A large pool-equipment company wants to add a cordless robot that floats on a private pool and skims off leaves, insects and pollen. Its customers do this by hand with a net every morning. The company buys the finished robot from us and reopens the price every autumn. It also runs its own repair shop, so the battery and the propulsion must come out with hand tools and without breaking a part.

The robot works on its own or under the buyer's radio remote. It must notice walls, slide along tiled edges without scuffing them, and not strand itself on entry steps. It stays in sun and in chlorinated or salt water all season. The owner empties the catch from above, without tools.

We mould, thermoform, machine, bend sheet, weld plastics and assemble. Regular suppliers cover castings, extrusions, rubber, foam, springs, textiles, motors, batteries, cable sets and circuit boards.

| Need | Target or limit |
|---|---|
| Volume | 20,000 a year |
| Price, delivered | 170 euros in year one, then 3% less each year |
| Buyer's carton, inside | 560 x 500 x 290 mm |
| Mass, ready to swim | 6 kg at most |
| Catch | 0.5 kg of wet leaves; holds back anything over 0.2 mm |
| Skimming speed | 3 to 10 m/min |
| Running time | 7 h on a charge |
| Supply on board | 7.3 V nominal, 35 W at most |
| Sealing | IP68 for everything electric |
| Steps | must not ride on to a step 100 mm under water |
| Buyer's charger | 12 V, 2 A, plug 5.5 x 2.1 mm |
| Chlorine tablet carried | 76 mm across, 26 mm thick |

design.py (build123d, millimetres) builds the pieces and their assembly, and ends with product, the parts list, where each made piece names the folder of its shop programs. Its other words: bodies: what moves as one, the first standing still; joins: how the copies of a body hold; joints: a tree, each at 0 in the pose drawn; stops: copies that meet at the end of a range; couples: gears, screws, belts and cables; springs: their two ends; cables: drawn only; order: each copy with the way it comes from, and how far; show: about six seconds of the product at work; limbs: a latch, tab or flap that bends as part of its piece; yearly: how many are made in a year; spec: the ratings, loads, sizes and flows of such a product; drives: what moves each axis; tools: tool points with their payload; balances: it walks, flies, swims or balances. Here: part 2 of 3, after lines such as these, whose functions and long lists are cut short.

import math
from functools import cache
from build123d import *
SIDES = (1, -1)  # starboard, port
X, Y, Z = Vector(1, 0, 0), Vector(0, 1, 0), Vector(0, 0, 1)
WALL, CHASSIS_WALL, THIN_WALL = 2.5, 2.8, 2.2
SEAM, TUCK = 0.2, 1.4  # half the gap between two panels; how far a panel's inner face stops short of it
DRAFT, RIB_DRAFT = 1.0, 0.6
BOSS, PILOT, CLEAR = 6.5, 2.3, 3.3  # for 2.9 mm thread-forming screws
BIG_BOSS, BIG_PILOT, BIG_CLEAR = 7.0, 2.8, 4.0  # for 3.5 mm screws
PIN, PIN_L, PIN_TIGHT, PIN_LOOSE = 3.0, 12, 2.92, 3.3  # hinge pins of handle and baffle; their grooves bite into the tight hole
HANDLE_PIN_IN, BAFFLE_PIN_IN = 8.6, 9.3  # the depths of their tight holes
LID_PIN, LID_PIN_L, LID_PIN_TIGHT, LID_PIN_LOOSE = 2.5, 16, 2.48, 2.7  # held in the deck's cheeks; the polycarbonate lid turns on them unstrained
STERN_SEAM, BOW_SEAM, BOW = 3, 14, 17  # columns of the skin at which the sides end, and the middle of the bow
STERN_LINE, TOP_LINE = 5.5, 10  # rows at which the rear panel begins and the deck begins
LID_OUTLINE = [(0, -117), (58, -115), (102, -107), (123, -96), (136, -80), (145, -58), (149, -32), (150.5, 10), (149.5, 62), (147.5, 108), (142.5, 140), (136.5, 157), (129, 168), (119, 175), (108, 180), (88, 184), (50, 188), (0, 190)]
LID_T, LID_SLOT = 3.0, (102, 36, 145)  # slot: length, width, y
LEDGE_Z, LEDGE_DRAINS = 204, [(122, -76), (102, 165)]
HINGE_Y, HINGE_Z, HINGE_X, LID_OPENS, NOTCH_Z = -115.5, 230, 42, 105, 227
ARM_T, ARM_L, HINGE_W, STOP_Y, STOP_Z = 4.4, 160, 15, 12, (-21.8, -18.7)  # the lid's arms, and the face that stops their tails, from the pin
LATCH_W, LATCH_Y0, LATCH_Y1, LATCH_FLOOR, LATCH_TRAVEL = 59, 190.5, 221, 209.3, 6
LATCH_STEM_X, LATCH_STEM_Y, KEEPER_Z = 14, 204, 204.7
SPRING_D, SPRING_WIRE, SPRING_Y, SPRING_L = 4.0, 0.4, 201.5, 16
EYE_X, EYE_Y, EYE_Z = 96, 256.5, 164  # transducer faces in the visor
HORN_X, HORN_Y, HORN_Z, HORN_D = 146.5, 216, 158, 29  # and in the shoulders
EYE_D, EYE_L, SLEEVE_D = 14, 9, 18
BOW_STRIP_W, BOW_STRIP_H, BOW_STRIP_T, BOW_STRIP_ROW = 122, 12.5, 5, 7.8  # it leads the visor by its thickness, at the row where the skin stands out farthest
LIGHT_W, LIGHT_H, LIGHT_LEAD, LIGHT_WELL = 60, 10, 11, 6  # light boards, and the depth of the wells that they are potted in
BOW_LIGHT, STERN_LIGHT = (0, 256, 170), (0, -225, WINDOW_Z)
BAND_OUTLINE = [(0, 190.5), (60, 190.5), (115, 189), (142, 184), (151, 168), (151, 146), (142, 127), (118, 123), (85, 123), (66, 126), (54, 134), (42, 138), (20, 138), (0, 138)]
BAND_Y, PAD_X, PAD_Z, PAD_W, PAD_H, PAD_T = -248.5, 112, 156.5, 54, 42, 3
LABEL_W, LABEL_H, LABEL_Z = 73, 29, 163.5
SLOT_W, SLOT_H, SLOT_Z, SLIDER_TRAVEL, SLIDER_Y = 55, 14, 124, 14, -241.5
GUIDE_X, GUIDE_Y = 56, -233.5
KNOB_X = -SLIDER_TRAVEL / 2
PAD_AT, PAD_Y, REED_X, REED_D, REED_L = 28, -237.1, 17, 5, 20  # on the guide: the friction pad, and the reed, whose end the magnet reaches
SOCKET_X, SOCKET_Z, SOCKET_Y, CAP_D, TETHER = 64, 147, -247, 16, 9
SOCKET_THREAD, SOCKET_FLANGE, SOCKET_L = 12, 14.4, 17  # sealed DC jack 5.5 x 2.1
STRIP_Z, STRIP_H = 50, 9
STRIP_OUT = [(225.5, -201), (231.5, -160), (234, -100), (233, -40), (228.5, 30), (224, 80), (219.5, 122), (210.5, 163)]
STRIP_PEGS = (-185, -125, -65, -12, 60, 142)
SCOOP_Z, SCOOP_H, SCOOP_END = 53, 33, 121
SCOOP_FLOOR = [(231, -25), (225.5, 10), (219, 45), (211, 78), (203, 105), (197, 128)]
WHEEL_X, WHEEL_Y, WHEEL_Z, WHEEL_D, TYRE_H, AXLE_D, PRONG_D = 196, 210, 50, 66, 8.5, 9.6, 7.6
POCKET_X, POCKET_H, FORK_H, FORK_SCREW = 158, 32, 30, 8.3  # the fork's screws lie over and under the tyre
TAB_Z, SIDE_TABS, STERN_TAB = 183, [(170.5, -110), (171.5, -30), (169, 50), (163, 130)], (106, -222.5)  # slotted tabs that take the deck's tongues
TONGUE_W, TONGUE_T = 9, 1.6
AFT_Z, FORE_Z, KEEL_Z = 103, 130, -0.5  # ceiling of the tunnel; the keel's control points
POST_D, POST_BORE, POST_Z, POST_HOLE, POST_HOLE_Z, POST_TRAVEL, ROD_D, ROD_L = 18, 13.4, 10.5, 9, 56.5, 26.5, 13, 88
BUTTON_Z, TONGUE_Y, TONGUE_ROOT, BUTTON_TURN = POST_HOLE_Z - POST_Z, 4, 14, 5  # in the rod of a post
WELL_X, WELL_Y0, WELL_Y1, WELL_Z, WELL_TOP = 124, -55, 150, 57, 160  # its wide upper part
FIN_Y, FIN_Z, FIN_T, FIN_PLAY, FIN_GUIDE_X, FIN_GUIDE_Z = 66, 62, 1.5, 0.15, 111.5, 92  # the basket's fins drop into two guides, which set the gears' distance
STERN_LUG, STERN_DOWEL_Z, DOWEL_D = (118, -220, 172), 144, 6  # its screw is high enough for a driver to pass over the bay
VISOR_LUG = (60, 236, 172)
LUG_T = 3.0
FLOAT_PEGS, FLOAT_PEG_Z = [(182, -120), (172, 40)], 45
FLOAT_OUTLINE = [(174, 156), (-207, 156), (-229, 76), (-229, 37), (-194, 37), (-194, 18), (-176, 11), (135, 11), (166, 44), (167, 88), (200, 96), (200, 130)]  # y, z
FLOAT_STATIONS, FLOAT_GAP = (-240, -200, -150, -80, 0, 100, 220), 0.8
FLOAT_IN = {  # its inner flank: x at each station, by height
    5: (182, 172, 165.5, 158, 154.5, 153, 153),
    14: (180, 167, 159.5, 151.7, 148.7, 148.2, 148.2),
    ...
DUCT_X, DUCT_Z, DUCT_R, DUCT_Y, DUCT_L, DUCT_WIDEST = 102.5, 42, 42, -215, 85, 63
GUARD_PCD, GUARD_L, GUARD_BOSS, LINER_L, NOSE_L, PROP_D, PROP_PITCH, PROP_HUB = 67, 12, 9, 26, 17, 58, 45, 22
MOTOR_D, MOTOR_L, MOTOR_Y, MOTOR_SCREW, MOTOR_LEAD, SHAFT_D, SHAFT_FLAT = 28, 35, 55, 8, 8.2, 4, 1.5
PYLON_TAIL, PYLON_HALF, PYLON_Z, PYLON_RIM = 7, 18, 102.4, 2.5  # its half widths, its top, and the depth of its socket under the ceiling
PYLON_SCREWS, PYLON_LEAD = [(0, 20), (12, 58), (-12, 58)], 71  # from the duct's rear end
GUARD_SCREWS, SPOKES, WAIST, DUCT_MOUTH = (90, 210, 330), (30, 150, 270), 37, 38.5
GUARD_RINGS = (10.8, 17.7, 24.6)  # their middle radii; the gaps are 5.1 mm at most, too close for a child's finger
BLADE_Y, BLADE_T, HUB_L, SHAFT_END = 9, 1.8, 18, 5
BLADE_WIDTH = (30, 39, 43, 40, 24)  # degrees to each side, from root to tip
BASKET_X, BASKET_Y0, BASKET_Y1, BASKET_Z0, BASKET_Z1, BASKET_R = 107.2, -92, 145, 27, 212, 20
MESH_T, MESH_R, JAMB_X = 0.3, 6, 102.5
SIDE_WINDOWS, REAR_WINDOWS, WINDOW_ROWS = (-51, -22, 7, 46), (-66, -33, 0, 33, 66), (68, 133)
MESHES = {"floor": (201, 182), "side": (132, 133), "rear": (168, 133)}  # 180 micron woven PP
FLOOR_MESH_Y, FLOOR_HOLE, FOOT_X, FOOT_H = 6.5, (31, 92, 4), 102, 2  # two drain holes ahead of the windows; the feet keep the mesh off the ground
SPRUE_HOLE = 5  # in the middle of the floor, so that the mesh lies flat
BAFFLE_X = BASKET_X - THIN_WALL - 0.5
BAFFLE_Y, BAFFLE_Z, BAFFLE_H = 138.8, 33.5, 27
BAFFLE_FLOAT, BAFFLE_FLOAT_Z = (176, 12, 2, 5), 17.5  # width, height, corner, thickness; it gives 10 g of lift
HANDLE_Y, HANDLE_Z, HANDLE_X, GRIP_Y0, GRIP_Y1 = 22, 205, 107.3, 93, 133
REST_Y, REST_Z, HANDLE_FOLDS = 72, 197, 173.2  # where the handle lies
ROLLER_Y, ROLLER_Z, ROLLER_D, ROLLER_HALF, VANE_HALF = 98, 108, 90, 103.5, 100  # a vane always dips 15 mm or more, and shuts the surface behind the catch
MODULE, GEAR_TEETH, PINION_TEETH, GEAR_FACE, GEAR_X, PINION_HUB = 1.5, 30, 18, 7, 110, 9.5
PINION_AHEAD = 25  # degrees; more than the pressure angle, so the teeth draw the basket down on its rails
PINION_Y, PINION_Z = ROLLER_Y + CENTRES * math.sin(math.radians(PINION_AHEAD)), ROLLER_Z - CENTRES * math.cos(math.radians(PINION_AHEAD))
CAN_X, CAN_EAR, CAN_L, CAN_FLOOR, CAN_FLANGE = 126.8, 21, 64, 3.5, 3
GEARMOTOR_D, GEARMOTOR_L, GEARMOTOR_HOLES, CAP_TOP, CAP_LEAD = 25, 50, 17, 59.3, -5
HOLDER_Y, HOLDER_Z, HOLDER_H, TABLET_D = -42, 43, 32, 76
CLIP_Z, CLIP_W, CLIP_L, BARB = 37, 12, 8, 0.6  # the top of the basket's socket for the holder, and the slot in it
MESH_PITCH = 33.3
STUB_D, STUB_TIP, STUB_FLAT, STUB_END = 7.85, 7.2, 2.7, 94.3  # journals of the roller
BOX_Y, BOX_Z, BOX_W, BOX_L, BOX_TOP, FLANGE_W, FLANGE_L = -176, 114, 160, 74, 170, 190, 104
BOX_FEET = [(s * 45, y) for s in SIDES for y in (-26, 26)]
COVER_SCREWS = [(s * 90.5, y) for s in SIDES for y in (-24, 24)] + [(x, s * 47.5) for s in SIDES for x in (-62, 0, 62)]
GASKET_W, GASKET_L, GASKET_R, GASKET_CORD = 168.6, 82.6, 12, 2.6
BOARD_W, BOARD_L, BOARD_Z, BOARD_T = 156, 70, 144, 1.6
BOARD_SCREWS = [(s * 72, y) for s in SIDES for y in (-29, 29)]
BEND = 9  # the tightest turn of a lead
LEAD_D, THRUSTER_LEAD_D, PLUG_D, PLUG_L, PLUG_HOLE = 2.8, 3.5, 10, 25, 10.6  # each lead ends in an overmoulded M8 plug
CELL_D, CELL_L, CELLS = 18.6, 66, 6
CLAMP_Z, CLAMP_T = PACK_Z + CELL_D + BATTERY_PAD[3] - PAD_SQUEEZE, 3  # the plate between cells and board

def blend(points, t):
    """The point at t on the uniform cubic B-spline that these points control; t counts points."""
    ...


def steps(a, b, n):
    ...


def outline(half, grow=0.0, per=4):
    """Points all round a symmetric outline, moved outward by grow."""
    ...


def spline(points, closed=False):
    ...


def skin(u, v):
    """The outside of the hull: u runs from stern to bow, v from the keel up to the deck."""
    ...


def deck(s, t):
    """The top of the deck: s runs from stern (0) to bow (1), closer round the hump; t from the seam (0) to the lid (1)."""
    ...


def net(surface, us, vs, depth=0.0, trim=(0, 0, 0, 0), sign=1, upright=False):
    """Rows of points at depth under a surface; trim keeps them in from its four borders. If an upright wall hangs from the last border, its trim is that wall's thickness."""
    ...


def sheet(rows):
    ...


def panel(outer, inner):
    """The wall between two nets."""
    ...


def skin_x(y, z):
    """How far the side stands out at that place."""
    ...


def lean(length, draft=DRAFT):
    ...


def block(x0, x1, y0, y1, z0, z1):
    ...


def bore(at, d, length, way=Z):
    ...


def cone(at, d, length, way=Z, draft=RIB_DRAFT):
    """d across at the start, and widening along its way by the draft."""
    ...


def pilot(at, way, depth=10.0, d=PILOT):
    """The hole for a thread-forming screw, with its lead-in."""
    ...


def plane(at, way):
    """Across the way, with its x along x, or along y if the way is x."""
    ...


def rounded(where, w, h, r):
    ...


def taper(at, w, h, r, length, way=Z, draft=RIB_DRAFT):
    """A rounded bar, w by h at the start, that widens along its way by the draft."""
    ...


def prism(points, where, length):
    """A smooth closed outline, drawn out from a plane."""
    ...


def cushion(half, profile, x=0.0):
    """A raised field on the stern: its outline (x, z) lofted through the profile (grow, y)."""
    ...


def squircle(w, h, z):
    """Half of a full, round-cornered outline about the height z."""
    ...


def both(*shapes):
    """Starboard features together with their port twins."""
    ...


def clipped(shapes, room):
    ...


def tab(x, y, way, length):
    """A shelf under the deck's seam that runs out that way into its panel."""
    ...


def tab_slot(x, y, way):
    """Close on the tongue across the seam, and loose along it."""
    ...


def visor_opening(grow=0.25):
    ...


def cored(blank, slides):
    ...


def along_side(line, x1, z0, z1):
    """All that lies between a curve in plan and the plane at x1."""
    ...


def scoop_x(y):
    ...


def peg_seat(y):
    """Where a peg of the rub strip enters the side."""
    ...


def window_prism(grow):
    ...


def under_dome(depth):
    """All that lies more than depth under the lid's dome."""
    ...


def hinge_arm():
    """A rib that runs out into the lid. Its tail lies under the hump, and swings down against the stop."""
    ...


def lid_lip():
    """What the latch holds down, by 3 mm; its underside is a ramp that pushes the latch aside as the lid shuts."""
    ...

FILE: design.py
@cache
def lid_blank():
    """The lid as the two halves of its mould form it."""
    length, width, y = LID_SLOT
    with BuildPart() as part:
        add(prism(outline(LID_OUTLINE), Plane.XY.offset(200), 45) & under_dome(0))
        with BuildSketch(Plane.XY.offset(200)):
            with Locations((0, y)):
                SlotOverall(length, width)
        extrude(amount=45, mode=Mode.SUBTRACT)
        fillet(max(part.faces(), key=lambda f: f.center().Z + f.area / 1e4).edges(), 1.8)
        add(under_dome(LID_T), mode=Mode.SUBTRACT)
        # the hinge's bar (the pins can be driven out behind it) and arms, two feet, two posts that keep the basket in when the boat is turned over, and the lip that the latch holds
        below = [taper((0, HINGE_Y + 2.8, HINGE_Z - 3.5), 2 * HINGE_X - HINGE_W - 1.5, 1.6, 0, 14)]
        below += both(taper((60, 178, LEDGE_Z), 1.8, 10, 0, 25), taper((BASKET_X + 2, ROLLER_Y, BASKET_Z1 + 0.3), 10, 1.8, 0, 20))
        add(clipped(below, under_dome(LID_T / 2)))
        add([*both(hinge_arm()), lid_lip()])
    return part.part


def lid_slides():
    pin = bore((HINGE_X - ARM_T, HINGE_Y, HINGE_Z), LID_PIN_LOOSE, 150, X)
    return {"+X": [pin], "-X": [pin.mirror(Plane.YZ)]}


def make_lid():
    return cored(lid_blank(), lid_slides())


# ---- rear panel, visor and window

def stern_net(depth=0.0, trim=SEAM):
    return net(skin, steps(-STERN_SEAM, STERN_SEAM, 36), steps(STERN_LINE, TOP_LINE, 18), depth, (trim,) * 4)


def lug_lean(z):
    """How much a stern lug has thickened on each side at that height."""
    return lean(STERN_LUG[2] - z, 0.52)


@cache
def rear_panel_blank():
    middle = sheet(stern_net(WALL / 2, 0.6))
    outside, inside = Solid.extrude(middle, Y * -40), Solid.extrude(middle, Y * 40)
    pad, face = squircle(PAD_W, PAD_H, PAD_Z), BAND_Y + WALL
    with BuildPart() as part:
        add(panel(stern_net(), stern_net(WALL, TUCK)))
        add(clipped([cushion(BAND_OUTLINE, [(2.2, -222), (1.6, -229), (1, -236), (0.3, -243), (-1, BAND_Y + 1), (-5, BAND_Y)])], outside))
        add([cushion(pad, [(0.3, BAND_Y + 1), (0.1, BAND_Y - 0.8), (-0.3, BAND_Y - PAD_T + 0.4), (-2, BAND_Y - PAD_T)], s * PAD_X) for s in SIDES])
        add(cushion(BAND_OUTLINE, [(-0.2, -218), (-0.9, -228), (-1.5, -236), (-2.2, -242), (-3.2, face + 0.7), (-6, face)]), mode=Mode.SUBTRACT)
        add([cushion(pad, [(-2.1, face + 1), (-2.3, face - 1), (-2.6, face - PAD_T)], s * PAD_X) for s in SIDES], mode=Mode.SUBTRACT)
        add(prism(outline(squircle(LABEL_W, LABEL_H, LABEL_Z)), Plane.XZ.offset(-BAND_Y - 0.5), 3), mode=Mode.SUBTRACT)
        # the slider's slot and land, and the socket's seat
        add(clipped([taper((0, SLIDER_Y, SLOT_Z), SLOT_W + 4, SLOT_H + 4, SLOT_H / 2 + 1.9, 6, -Y)], inside))
        add(taper((0, SLIDER_Y + 1, SLOT_Z), SLOT_W, SLOT_H, SLOT_H / 2 - 0.1, 9, -Y), mode=Mode.SUBTRACT)
        add(bore((SOCKET_X, face - 0.5, SOCKET_Z), CAP_D + 2.6, 2, Y))
        add([bore((SOCKET_X, SOCKET_Y, SOCKET_Z), CAP_D + 0.6, 3, -Y), bore((SOCKET_X, face + 3, SOCKET_Z), SOCKET_THREAD + 0.2, 6, -Y), bore((SOCKET_X - TETHER - 2, face + 3, SOCKET_Z), 2.5, 8, -Y)], mode=Mode.SUBTRACT)
        # bosses, of which the lower two end in hollow dowels, and tabs
        mounts = [(s * STERN_LUG[0], STERN_LUG[1] - LUG_T - lug_lean(z), z) for z in (STERN_LUG[2], STERN_DOWEL_Z) for s in SIDES]
        guide = [(s * GUIDE_X, GUIDE_Y, SLOT_Z - 2) for s in SIDES]
        add([cone(at, BOSS if at[2] > STERN_DOWEL_Z else DOWEL_D + 2, at[1] - face + PAD_T + 1, -Y) for at in mounts] + clipped([cone(at, BOSS, 14, -Y) for at in guide], inside))
        add([Pos(at) * lathe([(0, -1), (DOWEL_D / 2, -1), (DOWEL_D / 2 - 0.05, 4), (DOWEL_D / 2 - 0.5, 5), (0, 5)], Axis.Y) for at in mounts[2:]])
        add(both(tab(*STERN_TAB, -Y, STERN_TAB[1] + TONGUE_W / 2 + 3 - face + 1)))
        add([pilot(at, -Y, at[1] - face + PAD_T) for at in mounts[:2]] + [pilot(at, -Y, 8.8) for at in guide], mode=Mode.SUBTRACT)
        add([cone((x, face - PAD_T, z), 3, y - face + PAD_T + 6, Y) for x, y, z in mounts[2:]], mode=Mode.SUBTRACT)
    return part.part


def rear_panel_slides():
    return {"+Z": both(tab_slot(*STERN_TAB, -Y))}


def make_rear_panel():
    return cored(rear_panel_blank(), rear_panel_slides())


def light_room(at, way):
    """The room behind a light board's seat; way: the way that it shines."""
    return taper(at, LIGHT_W + 0.5, LIGHT_H + 0.5, 2.25, LIGHT_WELL, -way)


def light_well(at, way):
    """A wall round a light board, with a ledge that seats it and holds back the resin."""
    wall = taper(Vector(at) - way * LIGHT_WELL, LIGHT_W + 3.8, LIGHT_H + 3.8, 3.9, LIGHT_WELL + 12, way)
    return wall.cut(light_room(at, way), taper(at, LIGHT_W - 1, LIGHT_H - 1, 1.5, 14, way, -RIB_DRAFT))


def visor_net(depth):
    return net(skin, steps(BOW_SEAM - 0.7, 2 * BOW - BOW_SEAM + 0.7, 44), steps(7, 11.1, 14), depth)


def bow_pegs():
    """Where the pegs of the bow's strip enter the visor."""
    return [(x, y + 0.4, z) for x, y, z in (skin(BOW + a, BOW_STRIP_ROW) for a in (-0.75, 0, 0.75))]


def make_visor():
    inside = Solid.extrude(sheet(visor_net(WALL / 2 - 0.4)), Y * -40)
    mounts = [(s * VISOR_LUG[0], VISOR_LUG[1] + LUG_T, VISOR_LUG[2]) for s in SIDES]
    eyes = [Vector(s * EYE_X, EYE_Y, EYE_Z) for s in SIDES]
    with BuildPart() as part:
        add(panel(visor_net(-0.4), visor_net(WALL - 0.4)) & visor_opening(0))
        add(clipped([cone(at, BOSS, 30, Y) for at in mounts] + [light_well(BOW_LIGHT, Y)], inside))
        add(clipped([cone(at - Y * 6.2, 26, 16, Y, 8) for at in eyes], inside))
        add([cone(at - Y * (EYE_L + 2), SLEEVE_D + 4, EYE_L - 3.5, Y) for at in eyes])
        add([cone(at - Y * 4, 21.5, 14, Y, 20) for at in eyes] + [cone(at - Y * (EYE_L + 3), SLEEVE_D - 0.4, EYE_L + 3, Y) for at in eyes], mode=Mode.SUBTRACT)
        add([pilot(at, Y, 21) for at in mounts] + [bore((x, y - 8, z), 4, 16, Y) for x, y, z in bow_pegs()], mode=Mode.SUBTRACT)
    return part.part


def make_bow_strip():
    """It touches a wall before the hard bow does."""
    pegs = bow_pegs()
    with BuildPart() as part:
        add(panel(visor_net(-0.4 - BOW_STRIP_T), visor_net(-0.5)) & taper((0, 256, pegs[1][2]), BOW_STRIP_W, BOW_STRIP_H, 5, 20, Y, -10))
        add([barbed_peg(at, -Y) for at in pegs])
    return part.part


def make_window():
    hump = lambda depth: net(deck, steps(-0.135, 0.135, 30), steps(0.03, 0.72, 16), depth)
    with BuildPart() as part:
        add(panel(hump(-0.2), hump(WALL + 0.3)) & window_prism(-0.07))
        add(clipped([light_well(STERN_LIGHT, -Y)], Solid.extrude(sheet(hump(WALL / 2)), Y * 40)))
    return part.part


def make_light_potting():
    with BuildPart() as part:  # poured over the back of the board and the end of its lead
        add(light_room((0, 0, 0), Z) & block(-LIGHT_W, LIGHT_W, -LIGHT_H, LIGHT_H, 0.5 - LIGHT_WELL, -BOARD_T))
        add(bore((LIGHT_LEAD, 0, 0), LEAD_D, LIGHT_WELL, -Z), mode=Mode.SUBTRACT)
    return part.part


def lathe(points, axis=Axis.Z):
    """A solid of revolution from its half section (radius, place along the axis)."""
    with BuildPart() as part:
        with BuildSketch(Plane.XZ if axis == Axis.Z else Plane.XY):
            Polygon(*points, align=None)
        revolve(axis=axis)
    return part.part


def make_latch():
    top = Plane((0, LATCH_Y0, LATCH_FLOOR + 8.8), x_dir=X, z_dir=(0, math.sin(math.radians(10.5)), math.cos(math.radians(10.5))))
    floor, middle, length = LATCH_FLOOR + 0.1, (LATCH_Y0 + LATCH_Y1) / 2, LATCH_Y1 - LATCH_Y0
    under = lambda depth: top * block(-40, 40, -10, 50, -30, -depth)
    with BuildPart() as part:
        add(taper((0, middle, floor), LATCH_W, length, 1.5, 12, Z, -DRAFT) & under(0))
        add(taper((0, middle - 3, floor), LATCH_W - 4, length + 2, 0, 12, Z, -DRAFT) & under(2), mode=Mode.SUBTRACT)
        stems = [cone((s * LATCH_STEM_X, LATCH_STEM_Y, KEEPER_Z), BOSS - 0.2, 14) for s in SIDES]
        tab = taper((0, SPRING_Y - 1.25, KEEPER_Z + 0.3), SPRING_D, 2.4, 0, 14)
        add(clipped([*stems, tab, taper((0, SPRING_Y + 7, floor + 0.1), 1.6, 16, 0, 9)], under(1)))
        add([pilot((s * LATCH_STEM_X, LATCH_STEM_Y, KEEPER_Z), Z, 8.6) for s in SIDES], mode=Mode.SUBTRACT)
        with BuildSketch(top):  # thumb ribs
            for k in range(5):
                with Locations((0, 5 + 3.2 * k)):
                    SlotOverall(11 + 4.5 * k, 1.2)
        extrude(amount=0.7, taper=15)
    return part.part


def make_latch_keeper():
    with BuildPart() as part:
        with BuildSketch():
            with Locations((0, 4)):
                RectangleRounded(2 * LATCH_STEM_X + 12, 20, 3)
            with GridLocations(2 * LATCH_STEM_X, 1, 2, 1):
                Circle(CLEAR / 2, mode=Mode.SUBTRACT)
        extrude(amount=-2)
    return part.part


def make_latch_spring():
    with BuildPart() as part:
        with BuildSketch():
            Circle(SPRING_D / 2)
            Circle(SPRING_D / 2 - SPRING_WIRE, mode=Mode.SUBTRACT)
        extrude(amount=SPRING_L)
    return part.part


# ---- on the rear panel

def make_slider():
    knob = SLOT_W - SLIDER_TRAVEL - 0.3
    with BuildPart() as part:
        with BuildSketch(Plane.XZ):
            with Locations((-4, 0)):
                RectangleRounded(80, SLOT_H + 4, 3)
        extrude(amount=-2)
        add(taper((KNOB_X, 0, 0), knob, SLOT_H - 0.5, SLOT_H / 2 - 0.4, 7.2, -Y, -2))
        fillet(part.edges().group_by(Axis.Y)[0], 1.2)
        with BuildSketch(Plane.XZ.offset(7.2)):  # grip ribs
            with Locations((KNOB_X, 0)), GridLocations(5.5, 1, 5, 1):
                SlotOverall(8, 1.4, rotation=90)
        extrude(amount=0.6)
        add([taper((KNOB_X + s * 12.5, 2, 0), 13.5, 9, 4, 7, -Y, -2) for s in SIDES], mode=Mode.SUBTRACT)
        add([bore((KNOB_X, 2, 0), 8.15, 3, -Y), cone((KNOB_X, -5, 0), 6, 4.5, Y)], mode=Mode.SUBTRACT)  # the magnet's seat
    return part.part


def make_slider_guide():
    reach = GUIDE_Y - SLIDER_Y - 2.2
    with BuildPart() as part:
        with BuildSketch(Plane.XZ):
            RectangleRounded(2 * GUIDE_X + 10, 20, 3)
            with Locations((0, -2)), GridLocations(2 * GUIDE_X, 1, 2, 1):
                Circle(CLEAR / 2, mode=Mode.SUBTRACT)
        extrude(amount=-2)
        add([taper((0, -reach, s * 7.8), 92, 1.4, 0.6, reach + 0.5, Y) for s in SIDES])
        add(cone((PAD_AT, PAD_Y - GUIDE_Y, 0), 11, GUIDE_Y - PAD_Y + 0.6, Y))
        add(bore((PAD_AT, 2, 0), 7, 3, -Y), mode=Mode.SUBTRACT)
        add([taper((REED_X, 6, s * (REED_D / 2 + 0.75)), REED_L - 6, 1.4, 0.6, 4.5, -Y) for s in SIDES])
    return part.part


def make_socket_cap():
    face, pin = BAND_Y - SOCKET_Y, (-TETHER - 2, 0, 0)
    with BuildPart() as part:
        add(lathe([(0, -2), (CAP_D / 2, -2), (CAP_D / 2, -2.8), (CAP_D / 2 - 0.7, -3.5), (5.5, -3.5), (5, -4.1), (0, -4.1)], Axis.Y))
        with BuildSketch(Plane.XZ.offset(-face)):  # tether
            with Locations((-TETHER - 0.5, 0)):
                SlotOverall(10, 6)
        extrude(amount=1.6)
        add(bore((0, 0, 0), CAP_D + 1, 2, -Y), mode=Mode.SUBTRACT)
        add(lathe([(1.8, -2.5), (2.95, -2.5), (2.95, -1.1), (2.4, 0), (1.8, 0)], Axis.Y))  # this plugs the socket's bore
        add(Pos(pin) * lathe([(0, face - 0.5), (1.25, face - 0.5), (1.25, face + 2.6), (1.75, face + 2.6), (0.8, face + 5), (0, face + 5)], Axis.Y))
    return part.part


# ---- on the sides

def barbed_peg(at, way):
    """It holds a strip in a 4 mm hole; at: on the outside of the wall that it enters."""
    return plane(at, way) * lathe([(0, -1.5), (1.95, -1.5), (1.95, 3.1), (2.4, 3.1), (1.4, 6.5), (0, 6.5)])


def make_starboard_strip():
    edge = [blend(STRIP_OUT, t) for t in steps(0, len(STRIP_OUT) - 1, 400)]
    (_, y0), (_, y1), half = STRIP_OUT[0], STRIP_OUT[-1], STRIP_H / 2

    def section(y, full=1.0):
        low, high = (Vector(skin_x(y, STRIP_Z + s * half * full) + 0.1, y, STRIP_Z + s * half * full) for s in (-1, 1))
        back = (low.X + high.X) / 2
        proud = (min(edge, key=lambda p: abs(p[1] - y))[0] - back) * full
        nose = [(back + proud * a, y, STRIP_Z + half * full * b) for a, b in ((0.8, -0.97), (1.05, -0.7), (1.05, 0.7), (0.8, 0.97))]
        return Wire([Edge.make_bezier(low, *nose, high), Edge.make_line(high, low)])

    ends = ((0, 0.35), (1.2, 0.68), (3, 0.92), (5.5, 1))
    with BuildPart() as part:
        add(Solid.make_loft([section(y) for y in steps(y0 + 5.5, y1 - 5.5, 16)]))
        add([Solid.make_loft([section(y + way * d, full) for d, full in ends], ruled=True) for y, way in ((y0, 1), (y1, -1))])
        # the fin that reaches in to the scoop's floor
        fin = [Wire.make_polygon([(x, y, STRIP_Z + s * h) for x, h, s in ((scoop_x(y) + 0.1, 2.8, -1), (skin_x(y, STRIP_Z) + 1.2, 3.3, -1), (skin_x(y, STRIP_Z) + 1.2, 3.3, 1), (scoop_x(y) + 0.1, 2.8, 1))]) for y in steps(24, SCOOP_END - 1.6, 7)]
        add(Solid.make_loft(fin))
        for y in STRIP_PEGS:
            add(barbed_peg((peg_seat(y), y, STRIP_Z), -X))
    return part.part


def make_port_strip():
    with BuildPart() as part:
        add(make_starboard_strip().mirror(Plane.YZ))
    return part.part


def horn_blank():
    """The funnel in front of a shoulder's transducer; it is bonded into the side."""
    behind = Solid.extrude(sheet(net(skin, steps(11.2, BOW_SEAM, 16), steps(6.6, 9.4, 12))), Y * -60)
    r, seat = HORN_D / 2, SLEEVE_D / 2 - 0.2
    with BuildPart() as part:
        add(Pos(HORN_X, HORN_Y, HORN_Z) * lathe([(seat, -EYE_L - 2), (seat + 2, -EYE_L - 2), (seat + 2.3, -2), (12.4, -1.5), (r, 8), (r + lean(26, RIB_DRAFT), 34), (13.3, 34), (12.8, 18), (10.4, 0.5), (seat + 0.12, 0.5)], Axis.Y) & behind)
    return part.part


def horn_slides():
    return {"-Z": [taper((HORN_X, HORN_Y + 7, HORN_Z - 8), 7.5, 4, 1.9, 50, -Z)]}  # the drain


def make_starboard_horn():
    return cored(horn_blank(), horn_slides())


def make_port_horn():
    with BuildPart() as part:
        add(make_starboard_horn().mirror(Plane.YZ))
    return part.part


def make_sleeve():
    r, back = SLEEVE_D / 2, -EYE_L - 2
    with BuildPart() as part:
        with BuildSketch() as section:
            Polygon((EYE_D / 2 - 0.2, 0.4), (r, 0.4), (r, back), (r + 1.5, back), (r + 1.5, back - 1.5), (4, back - 1.5), (4, -EYE_L), (EYE_D / 2 - 0.2, -EYE_L), align=None)
            fillet(section.vertices().group_by(Axis.Y)[-1], 0.8)
        revolve(axis=Axis.Y)
    return part.part


def fork_blank():
    reach, h = WHEEL_X - POCKET_X, FORK_H / 2
    with BuildPart() as part:
        with BuildSketch():
            with BuildLine():
                Bezier((-reach, 13.2), (-reach + 12, 11.3), (-14, 11.3), (0, 11))
                ThreePointArc((0, 11), (11, 0), (0, -11))
                Bezier((0, -11), (-14, -11.3), (-reach + 12, -11.3), (-reach, -13.2))
                Line((-reach, -13.2), (-reach, 13.2))
            make_face()
        extrude(amount=h + 1, both=True)
        with BuildSketch(Plane.XZ):
            Polygon((-reach, -h), (12, 0.5 - h), (12, 2.6 - h), (2.5 - reach, 3.1 - h), (2.5 - reach, h - 3.1), (12, h - 2.6), (12, h - 0.5), (-reach, h), align=None)
        extrude(amount=20, both=True, mode=Mode.INTERSECT)
        add([bore((-reach, 0, s * FORK_SCREW), CLEAR, 3, X) for s in SIDES], mode=Mode.SUBTRACT)
    return part.part


def fork_slides():
    return {"+Z": [bore((0, 0, -FORK_H / 2 - 1), PRONG_D + 0.2, 20).fuse(bore((0, 0, 0), AXLE_D + 0.2, 60))]}


def make_wheel_fork():
    return cored(fork_blank(), fork_slides())


def wheel_blank():
    r, seat, t, hub = WHEEL_D / 2, WHEEL_D / 2 - 3, TYRE_H / 2, FORK_H / 2 - 3.1
    with BuildPart() as part:
        with BuildSketch(Plane.XZ):
            with BuildLine():
                Polyline((r - 0.4, t + 0.6), (r - 0.4, t), (r - 0.5, -t - 0.8), (r - 1.2, -t - 2.1), (seat, -t - 3), (seat - 2.05, -t - 3), (seat - 2.3, t + 0.6))
                ThreePointArc((seat - 2.3, t + 0.6), (19, hub - 3.9), (7.4, hub - 2.2))
                Polyline((7.4, hub - 2.2), (6.8, -hub), (AXLE_D / 2 + 0.15, -hub), (AXLE_D / 2 + 0.38, hub), (10, hub))
                Bezier((10, hub), (20, hub - 0.6), (r - 3, t + 4.5), (r - 0.4, t + 0.6))
            make_face()
        revolve(axis=Axis.Z)
        ribs = [Rot(0, 0, a) * taper((17.7, 0, -t - 3), 22.6, 1, 0, 20) for a in range(0, 360, 60)]
        add(clipped(ribs, lathe([(0, -t - 3), (r, -t - 3), (r, t + 0.8), (seat - 1.5, t + 1.3), (19, hub - 2.8), (0, hub - 1)])))
    return part.part


def wheel_slides():
    """The two halves of the tyre's groove."""
    seat, t = WHEEL_D / 2 - 3.1, TYRE_H / 2
    groove = lathe([(seat, -t), (seat + 32, -t - 2), (seat + 32, t + 2), (seat, t)])
    return {draw: [groove & block(0, s * 70, -WHEEL_D / 2 - 2, WHEEL_D / 2 + 2, -10, 10)] for draw, s in (("+X", 1), ("-X", -1))}


def make_guide_wheel():
    return cored(wheel_blank(), wheel_slides())


def make_tyre():
    with BuildPart() as part:
        with BuildSketch(Plane.XZ) as section:
            with Locations((WHEEL_D / 2 - 1.85, 0)):
                Rectangle(3.7, TYRE_H)  # stretched 2% over the wheel
            fillet(section.vertices().group_by(Axis.X)[-1], 0.8)
        revolve(axis=Axis.Z)
    return part.part


def make_wheel_pin():
    r, neck, h = AXLE_D / 2, PRONG_D / 2, FORK_H / 2 - 0.3
    with BuildPart() as part:
        add(lathe([(0, h + 3), (9.7, h + 2.8), (10.5, h + 2.1), (10.5, h + 0.2), (r, h), (r, 3.2 - h), (neck, 2.8 - h), (neck, -h - 0.1), (neck + 0.7, -h - 0.15), (neck - 0.8, -h - 5), (0, -h - 5.2)]))
        with BuildSketch(Plane.XY.offset(-h - 0.1)):  # the barb stands out only the way that the prongs bend
            Circle(r + 2)
            SlotOverall(PRONG_D + 1.6, PRONG_D - 0.1, mode=Mode.SUBTRACT)
        extrude(amount=-6, mode=Mode.SUBTRACT)
        # the slit between its two prongs; above it a web keeps the journal round
        add([cut for s in SIDES for cut in (taper((0, 0, -12), 2.8, 24, 1.3, 6, Y * s), taper((0, s, 8), 2.8, 12, 1.3, 6, Y * s))], mode=Mode.SUBTRACT)
    return part.part


def make_post_rod():
    r, tip = ROD_D / 2, BUTTON_Z + 6
    with BuildPart() as part:
        add(lathe([(0, -3.8), (7.6, -3.5), (8.8, -2.4), (8.8, -0.1), (r, 0), (r, ROD_L - 1), (r - 1, ROD_L - 0.1), (0, ROD_L)]))
        add(Pos(0, 0, BUTTON_Z) * lathe([(0, TONGUE_Y + 0.5), (4.2, TONGUE_Y + 0.5), (4.2, 7.8), (3.2, 8.7), (0, 9)], Axis.Y))
        for s in SIDES:  # cored from both sides down to a web, and right through behind the tongue
            add([taper((s * 1.2, 0, (a + b) / 2), 2 * TONGUE_Y - 0.2, b - a, 0, 7, X * s) for a, b in ((0.3, TONGUE_ROOT - 2.5), (TONGUE_ROOT, tip + 1.5), (tip + 4, 69), (71.5, ROD_L - 2.5))], mode=Mode.SUBTRACT)
            add([taper((0, TONGUE_Y / 2 + 0.2, (TONGUE_ROOT + tip + 1.5) / 2), TONGUE_Y - 0.4, tip + 1.7 - TONGUE_ROOT, 0, 7, X * s), taper((0, r, tip + 0.8), 8, 1.5, 0, 7, X * s)], mode=Mode.SUBTRACT)
    return part.part


def float_blank():
    """It fills the hull, which floods. The two float the boat level with the water near z = 90, and 2.2 litres of them stand over it in reserve."""
    gap, lift = FLOAT_GAP, 7  # the side comes on that much higher than it sits
    within = Solid.extrude(sheet(net(skin, steps(3.2, 13.4, 60), steps(-0.3, 8.3, 26), WALL + gap)), X * -110)
    flank = lambda row, z, out: spline([(x + out, y, z) for x, y in zip(row, FLOAT_STATIONS)])
    beside = Solid.make_loft([Face.make_surface_from_curves(flank(row, z, 0), flank(row, z, 110)).outer_wire() for z, row in FLOAT_IN.items()], ruled=True)
    floor = [(x - WALL - gap, y) for x, y in (blend(SCOOP_FLOOR, t) for t in steps(0, len(SCOOP_FLOOR) - 1, 10))]
    keyhole = [(3, FLOAT_OUTLINE[0][1] - PINION_Z), (3, 18), (CAN_EAR + 6.5, 18), (CAN_EAR + 6.5, -18)]  # for the roller's motor and its lead; its twin keeps the boat upright
    with BuildPart() as part:
        with BuildSketch(Plane.YZ.offset(POCKET_X - 22)) as side:
            Polygon(FLOAT_OUTLINE[0], *[(PINION_Y + s * a, PINION_Z + b) for s in SIDES for a, b in keyhole[::s]], *FLOAT_OUTLINE[1:], align=None)
            fillet(side.vertices(), 5)
        extrude(amount=97, taper=0.6)
        add(within, mode=Mode.INTERSECT)
        add(beside, mode=Mode.INTERSECT)
        add(taper((185, (SCOOP_END - 22) / 2, SCOOP_Z + lift / 2), SCOOP_END + 25, SCOOP_H + lift + 2, 11, 55, X, 4) & along_side(floor, 250, 20, 95), mode=Mode.SUBTRACT)
        add([taper((peg_seat(y) - 8, y, STRIP_Z + lift / 2), 8, 8 + lift, 3.5, 14, X, 3) for y in STRIP_PEGS], mode=Mode.SUBTRACT)
    return part.part


def float_slides():
    return {"-Z": [cone((x, y, FLOAT_PEG_Z), 10, FLOAT_PEG_Z + 20, -Z) for x, y in FLOAT_PEGS]}


def make_starboard_float():
    return cored(float_blank(), float_slides())


def make_port_float():
    with BuildPart() as part:
        add(make_starboard_float().mirror(Plane.YZ))
    return part.part


# ---- thrusters: the axis is y, from the joint between duct and rear guard

def around(radius, angles, y=0.0):
    return [Vector(radius * math.cos(math.radians(a)), y, radius * math.sin(math.radians(a))) for a in angles]


def pylon(z, inset=0.0):
    """The streamlined outline of the pylon."""
    tail, wide, nose = PYLON_TAIL - inset, PYLON_HALF - inset, DUCT_WIDEST + 25 - 1.33 * inset
    with BuildLine(Plane.XY.offset(z)) as line:
        ThreePointArc((-tail, 13), (0, 13 - 0.85 * tail), (tail, 13))
        Line((tail, 13), (wide, DUCT_WIDEST))
        Bezier((wide, DUCT_WIDEST), (wide - 0.2, nose), (0.2 - wide, nose), (-wide, DUCT_WIDEST))
        Line((-wide, DUCT_WIDEST), (-tail, 13))
    return Wire(line.edges())

def duct_blank():
    top, cup = PYLON_Z - DUCT_Z, MOTOR_D / 2 + 0.15
    with BuildPart() as part:
        extrude(Face(pylon(30)), amount=top - 28, dir=Z)
        with BuildSketch():
            with BuildLine():
                Polyline((DUCT_R - 1, DUCT_L), (0, DUCT_L), (0, 0), (DUCT_R - 2, 0))
                ThreePointArc((DUCT_R - 2, 0), (DUCT_R - 0.7, 31.5), (DUCT_R, DUCT_WIDEST))
                ThreePointArc((DUCT_R, DUCT_WIDEST), (DUCT_R - 0.35, 74), (DUCT_R - 1, DUCT_L))
            make_face()
        revolve(axis=Axis.Y)
        add(lathe([(0, 0), (37.8, 0), (37.4, WAIST), (DUCT_MOUTH, DUCT_L), (0, DUCT_L)], Axis.Y), mode=Mode.SUBTRACT)
        # the motor's cup on three struts
        add(lathe([(cup + 0.2, WAIST), (cup + 2.4, WAIST), (cup + 2.1, MOTOR_Y + WALL), (0, MOTOR_Y + WALL), (0, MOTOR_Y), (cup, MOTOR_Y)], Axis.Y))
        add([Rot(0, -a, 0) * taper((27.5, WAIST, 0), 24, 2.8, 0, 19, Y, -1) for a in SPOKES])
        add([bore((s * MOTOR_SCREW, MOTOR_Y, 0), CLEAR, WALL, Y) for s in SIDES] + [bore((0, MOTOR_Y, MOTOR_LEAD), PLUG_HOLE, WALL, Y)], mode=Mode.SUBTRACT)
        # bosses for the guard's screws
        add([Rot(0, -a, 0) * taper((GUARD_PCD / 2 + 1.3, GUARD_BOSS, 0), 8.2, 5.6, 2.2, WAIST - GUARD_BOSS, Y, 0.52) for a in GUARD_SCREWS])
        add([pilot(at, Y, 7, 1.8) for at in around(GUARD_PCD / 2, GUARD_SCREWS, GUARD_BOSS)] + [cone(at, 2.8, WAIST - 18, Y) for at in around(GUARD_PCD / 2, GUARD_SCREWS, 18)], mode=Mode.SUBTRACT)
    return part.part


def duct_slides():
    top, floor = PYLON_Z - DUCT_Z, lathe([(0, 0), (DUCT_R - 2.2, 0), (DUCT_R - 1.2, DUCT_WIDEST), (DUCT_R - 1.2, DUCT_L), (0, DUCT_L)], Axis.Y)
    room = Solid.make_loft([pylon(34, 2.6), pylon(top + 1, 2)], ruled=True).cut(floor, *(cone((x, y, top + 2), 6.6, 32, -Z) for x, y in PYLON_SCREWS))
    holes = [pilot((x, y, top), -Z, 19, BIG_PILOT) for x, y in PYLON_SCREWS] + [bore((0, PYLON_LEAD, 36), PLUG_HOLE, 10)]
    return {"+Z": [block(-PYLON_HALF - 3, PYLON_HALF + 3, 4, DUCT_L - 1, top, top + 45).fuse(room, *holes)]}


def make_duct():
    return cored(duct_blank(), duct_slides())


def make_rear_guard():
    r, lip, pcd = DUCT_R - 2, PROP_D / 2 + 1.5, GUARD_PCD / 2
    with BuildPart() as skin_of_ring:
        with BuildSketch():
            with BuildLine():
                Polyline((lip + 1.5, -GUARD_L), (0, -GUARD_L), (0, 0), (r, 0))
                Bezier((r, 0), (r - 0.5, -6), (r - 4, -GUARD_L), (lip + 1.5, -GUARD_L))
            make_face()
        revolve(axis=Axis.Y)
    with BuildPart() as part:
        add(skin_of_ring.part)
        add(lathe([(0, 0), (37.65, 0), (37.3, LINER_L), (0, LINER_L)], Axis.Y))  # the liner centres it in the duct
        add(lathe([(0, -GUARD_L), (lip + 0.8, -GUARD_L), (lip, 1 - GUARD_L), (lip + 0.2, -8.6), (34, -7.5), (35.6, -4), (35.95, LINER_L), (0, LINER_L)], Axis.Y), mode=Mode.SUBTRACT)
        add([Rot(0, -a, 0) * taper((36, GUARD_BOSS, 0), 6, 6.2, 0, LINER_L, Y) for a in GUARD_SCREWS], mode=Mode.SUBTRACT)
        with BuildSketch(Plane.XZ.offset(GUARD_L - 1)) as star:
            for a in SPOKES:
                Rectangle(36.4, 3.6, rotation=a, align=(Align.MIN, Align.CENTER))
            fillet([v for v in star.vertices() if Vector(v.X, v.Y).length < 5], 18)
        spokes = extrude(amount=-4.4, taper=2, mode=Mode.PRIVATE)
        add(clipped([spokes, *(cone(at, 8, GUARD_L - 1.2, -Y) for at in around(pcd, GUARD_SCREWS, -0.4))], skin_of_ring.part))
        # rings that keep fingers out, and ribs that stiffen them between the spokes
        add([lathe([(a - 0.9, 1 - GUARD_L), (a + 0.9, 1 - GUARD_L), (a + 0.8, 5 - GUARD_L), (a - 0.8, 5 - GUARD_L)], Axis.Y) for a in GUARD_RINGS])
        add([Rot(0, -a, 0) * taper((16, 1 - GUARD_L, 0), 28, 1.8, 0, 4, Y, -1) for a in GUARD_SCREWS])
        add([cone(at, 5.4, GUARD_BOSS + 1, -Y) for at in around(pcd, GUARD_SCREWS, GUARD_BOSS)])
        add([cone(at, 5.2, GUARD_L, -Y) for at in around(pcd, GUARD_SCREWS, -2)] + [cone(at, 2.45, GUARD_BOSS + 3, Y) for at in around(pcd, GUARD_SCREWS, -2.5)], mode=Mode.SUBTRACT)
    return part.part


def make_front_guard():
    r, end, seat = DUCT_R - 1, DUCT_L + NOSE_L, MOTOR_Y + WALL
    with BuildPart() as part:
        with BuildSketch():
            with BuildLine():
                Bezier((r, DUCT_L), (r - 0.8, DUCT_L + 9), (r - 4.5, end), (32.5, end))
                Polyline((32.5, end), (31.8, end), (31, end - 1), (31.2, end - 3.4), (34.5, end - 5), (36.3, DUCT_L + 3), (36.5, DUCT_L - 3), (DUCT_MOUTH - 0.4, DUCT_L - 3), (DUCT_MOUTH - 0.15, DUCT_L), (r, DUCT_L))
            make_face()
        revolve(axis=Axis.Y)
        with BuildSketch(Plane.XZ.offset(1 - end)):  # hub and six spokes that keep leaves off the propeller
            Circle(15)
            for a in range(30, 390, 60):
                Rectangle(33, 2.6, rotation=a, align=(Align.MIN, Align.CENTER))
        extrude(amount=3)
        add([cone((s * MOTOR_SCREW, seat, 0), 9, end - 2 - seat, Y) for s in SIDES])
        add([c for s in SIDES for c in (cone((s * MOTOR_SCREW, seat + WALL, 0), 6.2, 45, Y), bore((s * MOTOR_SCREW, seat, 0), CLEAR, 3, Y))], mode=Mode.SUBTRACT)
    return part.part


def blade(hand, more=0.0):
    """One face of a blade: a helicoid of the propeller's pitch."""
    rows = []
    for t in steps(0, 1, 8):
        r, half = PROP_HUB / 2 - 1 + t * (PROP_D / 2 - PROP_HUB / 2 + 1 + more), blend([(w,) for w in BLADE_WIDTH], 4 * t)[0] + 4 * more
        rows.append([around(r, [90 + a], BLADE_Y - hand * PROP_PITCH * a / 360)[0] for a in steps(-half, half, 8)])
    return sheet(rows)


def d_shaft(at, d, flat, length, way, draft=0.0):
    """Round with one flat, flat from its axis, which looks up (or along x, if the way is z)."""
    where = Plane(at, x_dir=X if abs(Vector(way).Z) > 0.9 else Z, z_dir=way)
    shaft = cone((0, 0, 0), d, length, Z, draft) if draft else bore((0, 0, 0), d, length)
    return where * shaft.cut(Pos(flat, 0, 0) * Rot(0, draft, 0) * block(0, d, -d, d, -1, length + 1))


def propeller(hand):
    r = PROP_HUB / 2
    with BuildPart() as part:
        add(lathe([(2.75, 0), (r - 1, 0), (r - 0.2, 0.8), (r, HUB_L), (r - 1.8, HUB_L), (r - 2.2, 2.2), (4.4, 2.2), (4.2, SHAFT_END + 6), (1.4, SHAFT_END + 6), (1.4, 2.6), (2.75, 2.6)], Axis.Y))
        add([Rot(0, a, 0) * Solid.extrude(blade(hand), Y * BLADE_T) for a in (0, 120, 240)])
        add(d_shaft((0, SHAFT_END, 0), SHAFT_D + 0.05, SHAFT_FLAT + 0.03, HUB_L, Y), mode=Mode.SUBTRACT)  # the flat carries the torque both ways
    return part.part


def make_starboard_propeller():
    return propeller(1)


def make_port_propeller():
    return propeller(-1)


# ---- basket, baffle and roller

def basket_wall(z):
    """How far the basket's walls have leant out at that height."""
    return lean(z - BASKET_Z0)


def basket_body(inset):
    z, g = BASKET_Z0 + inset, lean(inset) - inset
    with BuildPart() as part:
        with BuildSketch(Plane.XY.offset(z)) as plan:
            with Locations((0, (BASKET_Y0 + BASKET_Y1) / 2)):
                Rectangle(2 * (BASKET_X + g), BASKET_Y1 - BASKET_Y0 + 2 * g)
            fillet(plan.vertices().group_by(Axis.Y)[0], BASKET_R - inset)
            fillet(plan.vertices().group_by(Axis.Y)[-1], 3.2 - inset)
        extrude(amount=BASKET_Z1 - z, taper=-DRAFT)
        fillet(part.edges().group_by(Axis.Z)[0], 3 - inset)
    return part.part


@cache
def basket_blank():
    t = THIN_WALL
    with BuildPart() as part:
        add(basket_body(0))
        add(basket_body(t), mode=Mode.SUBTRACT)
        with BuildSketch(Plane.XY.offset(BASKET_Z0)):
            for y0, y1 in ((-80, -47), (-37, 19), (25, 79)):
                with Locations((0, (y0 + y1) / 2)), GridLocations(MESH_PITCH, 1, 6, 1):
                    RectangleRounded(MESH_PITCH - 4.3, y1 - y0, 6)
            with Locations(*[(s * FLOOR_HOLE[0], FLOOR_HOLE[1]) for s in SIDES]):
                Circle(FLOOR_HOLE[2] / 2)
        extrude(amount=t, mode=Mode.SUBTRACT)
        # ribs that the handle lies on, feet, fins, and the socket of the tablet holder
        rib = [(102.5, REST_Z), (BASKET_X + 1.5, REST_Z), (BASKET_X - 1.5, BASKET_Z0 + 1), (100.8, BASKET_Z0 + 1)]
        add(both(Solid.make_loft([Wire.make_polygon([(x, y, z) for x, y in ((a, REST_Y - g), (b, REST_Y - g), (b, REST_Y + 1.2 + g), (a, REST_Y + 1.2 + g))]) for (a, z), (b, _), g in ((rib[0], rib[1], 0), (rib[3], rib[2], 1.55))], ruled=True)))
        add(both(taper((FOOT_X, 27, BASKET_Z0 - FOOT_H), 2, 190, 0.9, FOOT_H + 0.5)))
        fin = [(BASKET_X - 1.3 + basket_wall(z), WELL_X - 0.5 + lean(z - FIN_Z, 0.55), z) for z in (FIN_Z, BASKET_Z1)]
        add(both(Solid.make_loft([rounded(Plane(((a + b) / 2, FIN_Y, z)), b - a, FIN_T + 2 * lean(z - FIN_Z, 0.52), 0) for a, b, z in fin], ruled=True)))
        add(taper((0, HOLDER_Y, CLIP_Z), CLIP_W + 7.4, CLIP_L + 5, 1.5, CLIP_Z - BASKET_Z0, -Z))
        add([taper((0, HOLDER_Y, CLIP_Z - t), CLIP_W + 3.4, CLIP_L + 1.2, 0, 9, -Z), taper((0, HOLDER_Y, CLIP_Z - t), CLIP_W + 0.2, CLIP_L + 0.4, 0, 3)], mode=Mode.SUBTRACT)
    return part.part


def basket_slides():
    side = [taper((BASKET_X - 2.1, y, z), 23 if y < HANDLE_Y else 27, 58, 5, 50, X) for y in SIDE_WINDOWS for z in WINDOW_ROWS]
    side += [bore((BASKET_X - 3, y, z), d, 50, X) for y, z, d in ((ROLLER_Y, ROLLER_Z, 9.92), (HANDLE_Y, HANDLE_Z, PIN_LOOSE), (BAFFLE_Y, BAFFLE_Z, PIN_LOOSE))]
    rear = [taper((x, BASKET_Y0 + 2.5, z), 28, 58, 5, 50, -Y) for x in REAR_WINDOWS for z in WINDOW_ROWS]
    mouth = taper((0, BASKET_Y1 - 3, 88), 2 * JAMB_X, 114, 2, 50, Y)
    return {"+X": side, "-X": [s.mirror(Plane.YZ) for s in side], "-Y": rear, "+Y": [mouth]}


def make_basket():
    return cored(basket_blank(), {**basket_slides(), "drill": [bore((0, HANDLE_Y, BASKET_Z0 - 1), SPRUE_HOLE, THIN_WALL + 2)]})


def mesh(which):
    with BuildPart() as part:
        with BuildSketch():
            RectangleRounded(*MESHES[which], MESH_R)
        extrude(amount=MESH_T)
    return part.part


def make_floor_mesh():
    return mesh("floor")


def make_side_mesh():
    return mesh("side")


def make_rear_mesh():
    return mesh("rear")


def handle_blank():
    """A bail of channel section, lying forward; it folds back as far as the basket's rim. Its origin is on the pivot."""
    reach, grip, low = GRIP_Y1 - HANDLE_Y, GRIP_Y1 - GRIP_Y0, REST_Z - HANDLE_Z
    high, deep = 5 - low, 5 - low - WALL
    with BuildPart() as part:  # only its grip shows, through the lid's slot
        add(taper((0, (reach - 4.5) / 2, low), 2 * HANDLE_X, reach + 4.5, 3, high, Z, -DRAFT))
        add(taper((0, reach - grip - 50, low), 2 * HANDLE_X - 20, 100, 10, high, Z, DRAFT), mode=Mode.SUBTRACT)
        add([taper((x, reach - grip / 2 + s * 9.1, low), 51, 15.8, 2, deep, Z, -DRAFT) for x in (-79.5, -26.5, 26.5, 79.5) for s in SIDES], mode=Mode.SUBTRACT)
        add(both(taper((HANDLE_X - 5, 37.5, low), 4.6, 67, 1, deep, Z, -DRAFT), cone((HANDLE_X - 10.4, reach - grip - 0.7, low), 3.3, deep, Z, -DRAFT)), mode=Mode.SUBTRACT)
    return part.part


def pin_slides(x, length, d):
    pin = bore((x - length, 0, 0), d, length + 45, X)
    return {"+X": [pin], "-X": [pin.mirror(Plane.YZ)]}


def handle_slides():
    return pin_slides(HANDLE_X, HANDLE_PIN_IN, PIN - 0.05)  # the pins bottom with their heads 0.4 off the basket


def make_handle():
    return cored(handle_blank(), handle_slides())


def baffle_blank():
    """It floats up against the jambs of the basket's mouth; its origin is on the pivot."""
    with BuildPart() as part:
        with BuildSketch(Plane.XZ.offset(-0.5)):
            with Locations((0, BAFFLE_H / 2 - 1)):
                RectangleRounded(2 * BAFFLE_X - 0.4, BAFFLE_H, 2)
        extrude(amount=-THIN_WALL)
        add(both(taper((BAFFLE_X - 5.2, 0.5 + THIN_WALL, 0), 10.4, 5.4, 1.5, 5.5, -Y, -DRAFT), bore((BAFFLE_X - 1.4, 2.5, BAFFLE_H - 4), 2, 1.95, Y)))
        # a frame of ribs pinches its float
        add([taper((0, 1, BAFFLE_FLOAT_Z + s * (BAFFLE_FLOAT[1] / 2 + 0.25)), w, 1.5, 0.7, 5.5, -Y, -DRAFT) for s, w in ((1, 2 * BAFFLE_X - 6), (-1, BAFFLE_FLOAT[0] + 3))])
        add(both(taper((BAFFLE_FLOAT[0] / 2 + 0.25, 1, BAFFLE_FLOAT_Z), 1.5, BAFFLE_FLOAT[1] + 0.5, 0, 5.5, -Y, -DRAFT)))
    return part.part


def baffle_slides():
    return pin_slides(BAFFLE_X, BAFFLE_PIN_IN, PIN_TIGHT)


def make_baffle():
    return cored(baffle_blank(), baffle_slides())


def make_baffle_float():
    with BuildPart() as part:
        with BuildSketch():
            RectangleRounded(*BAFFLE_FLOAT[:3])
        extrude(amount=BAFFLE_FLOAT[3])
    return part.part


def roller_blank():
    with BuildPart() as part:
        with BuildSketch(Plane.YZ):
            with PolarLocations(0, 4):
                Polygon((0, -1.4), (ROLLER_D / 2, -0.9), (ROLLER_D / 2, 0.9), (0, 1.4), align=None)
        extrude(amount=VANE_HALF, both=True)
        add(both(plane((0, 0, 0), X) * lathe([(0, STUB_END - 11), (3, STUB_END - 10.7), (3.6, STUB_END - 3), (6.2, STUB_END - 1.5), (6.2, ROLLER_HALF + 1), (0, ROLLER_HALF + 1)])))
    return part.part


def roller_slides():
    core = bore((ROLLER_HALF, 0, 0), 14, 40, X).fuse(d_shaft((STUB_END, 0, 0), STUB_TIP + 0.1, STUB_FLAT + 0.05, 12, X, 1.5), pilot((STUB_END, 0, 0), -X, 9))
    return {"+X": [core], "-X": [core.mirror(Plane.YZ)]}


def make_roller():
    return cored(roller_blank(), roller_slides())


def teeth(count, first, backlash=0.2):
    """The outline of a 20 degree involute spur gear, with a tooth at that angle."""
    pitch = MODULE * count / 2
    base, root = pitch * math.cos(math.radians(20)), pitch - 1.25 * MODULE
    involute = lambda r: math.tan(a := math.acos(min(base / r, 1))) - a
    half = lambda r: (math.pi * MODULE / 2 - backlash) / (2 * pitch) + involute(pitch) - involute(r)
    at = lambda r, a: Vector(r * math.cos(a), r * math.sin(a))
    edges = []
    for k in range(count):
        mid, after = (math.radians(first + 360 * (k + n) / count) for n in (0, 1))
        up, down = ([at(r, mid + s * half(r)) for r in steps(root, pitch + MODULE, 4)] for s in (-1, 1))
        edges += [Edge.make_spline(up), Edge.make_line(up[-1], down[-1]), Edge.make_spline(down[::-1]), Edge.make_line(down[0], at(root, after - half(root)))]
    return Face(Wire(edges))


def stub():
    """The journal that runs in a bush of the basket, with the flat that drives the roller."""
    length = GEAR_X - STUB_END
    return bore((0, 0, 0), STUB_D, 5.7, -Z).fuse(d_shaft((0, 0, -length), STUB_TIP, STUB_FLAT, length - 5.7, Z, 1.5))


def make_roller_gear():
    with BuildPart() as part:
        extrude(teeth(GEAR_TEETH, 180 - PINION_AHEAD + 180 / GEAR_TEETH), amount=GEAR_FACE, dir=Z)
        add(cone((0, 0, WALL), MODULE * GEAR_TEETH - 9, GEAR_FACE, Z, 2), mode=Mode.SUBTRACT)
        add(stub())
        add(cone((0, 0, 3), CLEAR - 0.25, 20, -Z), mode=Mode.SUBTRACT)
    return part.part


def make_roller_axle():
    with BuildPart() as part:
        with BuildSketch():
            Circle(7)
        extrude(amount=WALL)
        add(stub())
        add(cone((0, 0, 3), CLEAR - 0.25, 20, -Z), mode=Mode.SUBTRACT)
    return part.part


def make_pinion():
    web = GEAR_FACE + 0.8 - WALL
    with BuildPart() as part:
        extrude(teeth(PINION_TEETH, -PINION_AHEAD), amount=GEAR_FACE + 0.8, dir=Z)
        add(lathe([(0, 0), (9.6, 0), (9.4, web), (4.4, web), (4.2, 2), (0, 2)]), mode=Mode.SUBTRACT)  # the retainer lies in this recess
        add(cone((0, 0, PINION_HUB), 8.6, PINION_HUB - GEAR_FACE, -Z, DRAFT))
        add(d_shaft((0, 0, -1), SHAFT_D - 0.04, SHAFT_FLAT - 0.02, PINION_HUB + 2, Z), mode=Mode.SUBTRACT)
    return part.part


def holder_blank():
    """A cage for a chlorine tablet. It stands on four feet clear of the mesh, and two barbed legs clip into the basket's socket."""
    r, foot, catch = TABLET_D / 2 + 2, BASKET_Z0 + THIN_WALL - HOLDER_Z, CLIP_Z - THIN_WALL - HOLDER_Z
    with BuildPart() as part:
        add(lathe([(0, 0), (r + 1.8, 0), (r + 2.25, HOLDER_H - 2.3), (r + 3, HOLDER_H - 1.7), (r + 2.95, HOLDER_H - 0.4), (r + 2.6, HOLDER_H), (r + 0.5, HOLDER_H), (r, 2), (0, 2)]))
        with BuildSketch():
            with PolarLocations(23, 12, 15):
                SlotOverall(22, 3.5)
        extrude(amount=2, mode=Mode.SUBTRACT)
        add(both(*(taper((MESH_PITCH, s * 18, foot), 2, 6, 0, 1 - foot, Z, DRAFT) for s in SIDES)))
        with BuildSketch(Plane.XZ):
            Polygon((CLIP_W / 2 - 1.5, 1), (CLIP_W / 2 - 1.35, catch - 4), (CLIP_W / 2 - 0.5, catch - 4), (CLIP_W / 2 + BARB + 0.1, catch - 1), (CLIP_W / 2 + BARB + 0.25, 1), align=None)
        leg = extrude(amount=CLIP_L, both=True, mode=Mode.PRIVATE)
        add(both(leg & taper((0, 0, catch - 5), 30, CLIP_L - 0.2, 0, 20)))
    return part.part


def holder_slides():
    """They cut the legs back above their barbs, whose shoulders slope so that a hand pulls the cage out."""
    catch = CLIP_Z - THIN_WALL - HOLDER_Z
    with BuildPart() as part:
        with BuildSketch(Plane.XZ):
            Polygon((CLIP_W / 2, 0), (CLIP_W / 2, catch + 0.1), (CLIP_W / 2 + 1.5, catch - 1.4), (70, catch - 1.4), (70, 0), align=None)
        extrude(amount=CLIP_L / 2 + 1, both=True)
    return {"+X": [part.part], "-X": [part.part.mirror(Plane.YZ)]}


def make_tablet_holder():
    return cored(holder_blank(), holder_slides())


def make_tablet_cap():
    r = TABLET_D / 2 + 5.1  # the bead in its skirt snaps under the cage's rim
    with BuildPart() as part:
        add(lathe([(0, 1.8), (r + 1.2, 1.8), (r + 1.6, -5), (r + 0.2, -5), (r - 0.75, -3.1), (r - 0.75, -2.4), (r, -1.75), (r - 0.05, 0), (0, 0)]))
        with BuildSketch():
            with PolarLocations(23, 12, 15):
                SlotOverall(22, 3.5)
        extrude(amount=2, mode=Mode.SUBTRACT)
    return part.part


def can_bore(z):
    """The radius of the can's bore at that depth."""
    return GEARMOTOR_D / 2 + 0.2 + lean(z - CAN_FLOOR, 0.55)


def make_motor_can():
    """Its axis is z, outward from the face that lies on the bay's wall."""
    r = can_bore(CAN_FLOOR)
    with BuildPart() as part:
        with BuildSketch():
            SlotOverall(2 * CAN_EAR + 9, 32, rotation=90)
            with GridLocations(1, 2 * CAN_EAR, 1, 2):
                Circle(CLEAR / 2, mode=Mode.SUBTRACT)
        extrude(amount=CAN_FLANGE)
        add(lathe([(0, -3), (7.4, -3), (7.9, -2.5), (7.9, 1), (r + 3.1, 1), (r + 2.5, CAN_L), (0, CAN_L)]))
        add(lathe([(0, -3), (5.48, -3), (5.48, 1), (3.6, 1), (3.8, CAN_FLOOR), (r, CAN_FLOOR), (can_bore(CAN_L), CAN_L), (0, CAN_L)]), mode=Mode.SUBTRACT)
        with Locations(*[(0, s * GEARMOTOR_HOLES / 2, CAN_FLOOR) for s in SIDES]):  # pointed pegs key the motor by the cores of its M3 holes
            add(lathe([(0, -1), (1.19, -1), (1.19, 2.2), (0.7, 3), (0, 3)]))
    return part.part


def make_can_cap():
    """It slides down the can on to the motor, wherever that ends, and keeps the resin out of it."""
    back = CAN_FLOOR + GEARMOTOR_L
    low, high = can_bore(back) - 0.04, can_bore(CAP_TOP) - 0.04
    with BuildPart() as part:
        add(lathe([(0, CAP_TOP), (high, CAP_TOP), (low, back + 0.4), (low - 0.4, back), (low - 1.8, back), (low - 1.9, CAP_TOP - 1.3), (0, CAP_TOP - 1.3)]))
        add(bore((CAP_LEAD, 0, back), LEAD_D, 8), mode=Mode.SUBTRACT)
    return part.part


def make_can_potting():
    top = CAN_L - 0.3
    with BuildPart() as part:  # poured round the lead, up to the can's brim
        add(lathe([(0, CAP_TOP), (can_bore(CAP_TOP), CAP_TOP), (can_bore(top), top), (0, top)]))
        add(Pos(CAP_LEAD + BEND, 0, CAP_TOP) * Rot(90, 0, 0) * Solid.make_torus(BEND, LEAD_D / 2), mode=Mode.SUBTRACT)
    return part.part


# ---- the sealed box, about its own middle

def gasket_line(grow):
    return rounded(Plane.XY, GASKET_W + 2 * grow, GASKET_L + 2 * grow, GASKET_R + grow)


def make_box():
    floor, foot = BOX_Z + WALL, AFT_Z + CHASSIS_WALL
    with BuildPart() as part:
        add(taper((0, 0, BOX_Z), BOX_W + 2 * WALL, BOX_L + 2 * WALL, 8 + WALL, BOX_TOP - BOX_Z, Z, DRAFT))
        fillet(part.edges().group_by(Axis.Z)[0], 3)
        add(taper((0, 0, BOX_TOP), FLANGE_W, FLANGE_L, 16, 4, -Z, -DRAFT))
        add([cone((x, y, BOX_TOP - 11), BOSS, 8) for x, y in COVER_SCREWS] + [cone((x, y, foot), BOSS, BOX_Z - foot + 1) for x, y in BOX_FEET])
        add(taper((0, 0, floor), BOX_W, BOX_L, 8, BOX_TOP - floor, Z, DRAFT), mode=Mode.SUBTRACT)
        extrude(Pos(0, 0, BOX_TOP) * Face(gasket_line(1.65), [gasket_line(-1.65)]), amount=2, dir=-Z, mode=Mode.SUBTRACT)
        add([cone((x, y, CLAMP_Z), BOSS - 0.3, CLAMP_Z - floor + 1, -Z) for x, y in BOARD_SCREWS])
        add([taper((2 + s * (CELLS * CELL_D / 2 + 3.1), 0, floor + 14), 1.6, 44, 0.6, 15, -Z) for s in SIDES])  # the pack's cradle
        add([pilot((x, y, CLAMP_Z), -Z, CLAMP_Z - floor) for x, y in BOARD_SCREWS] + [pilot((x, y, BOX_TOP), -Z, 11) for x, y in COVER_SCREWS], mode=Mode.SUBTRACT)
        add([pilot((x, y, foot), Z, 8.5) for x, y in BOX_FEET], mode=Mode.SUBTRACT)
    return part.part
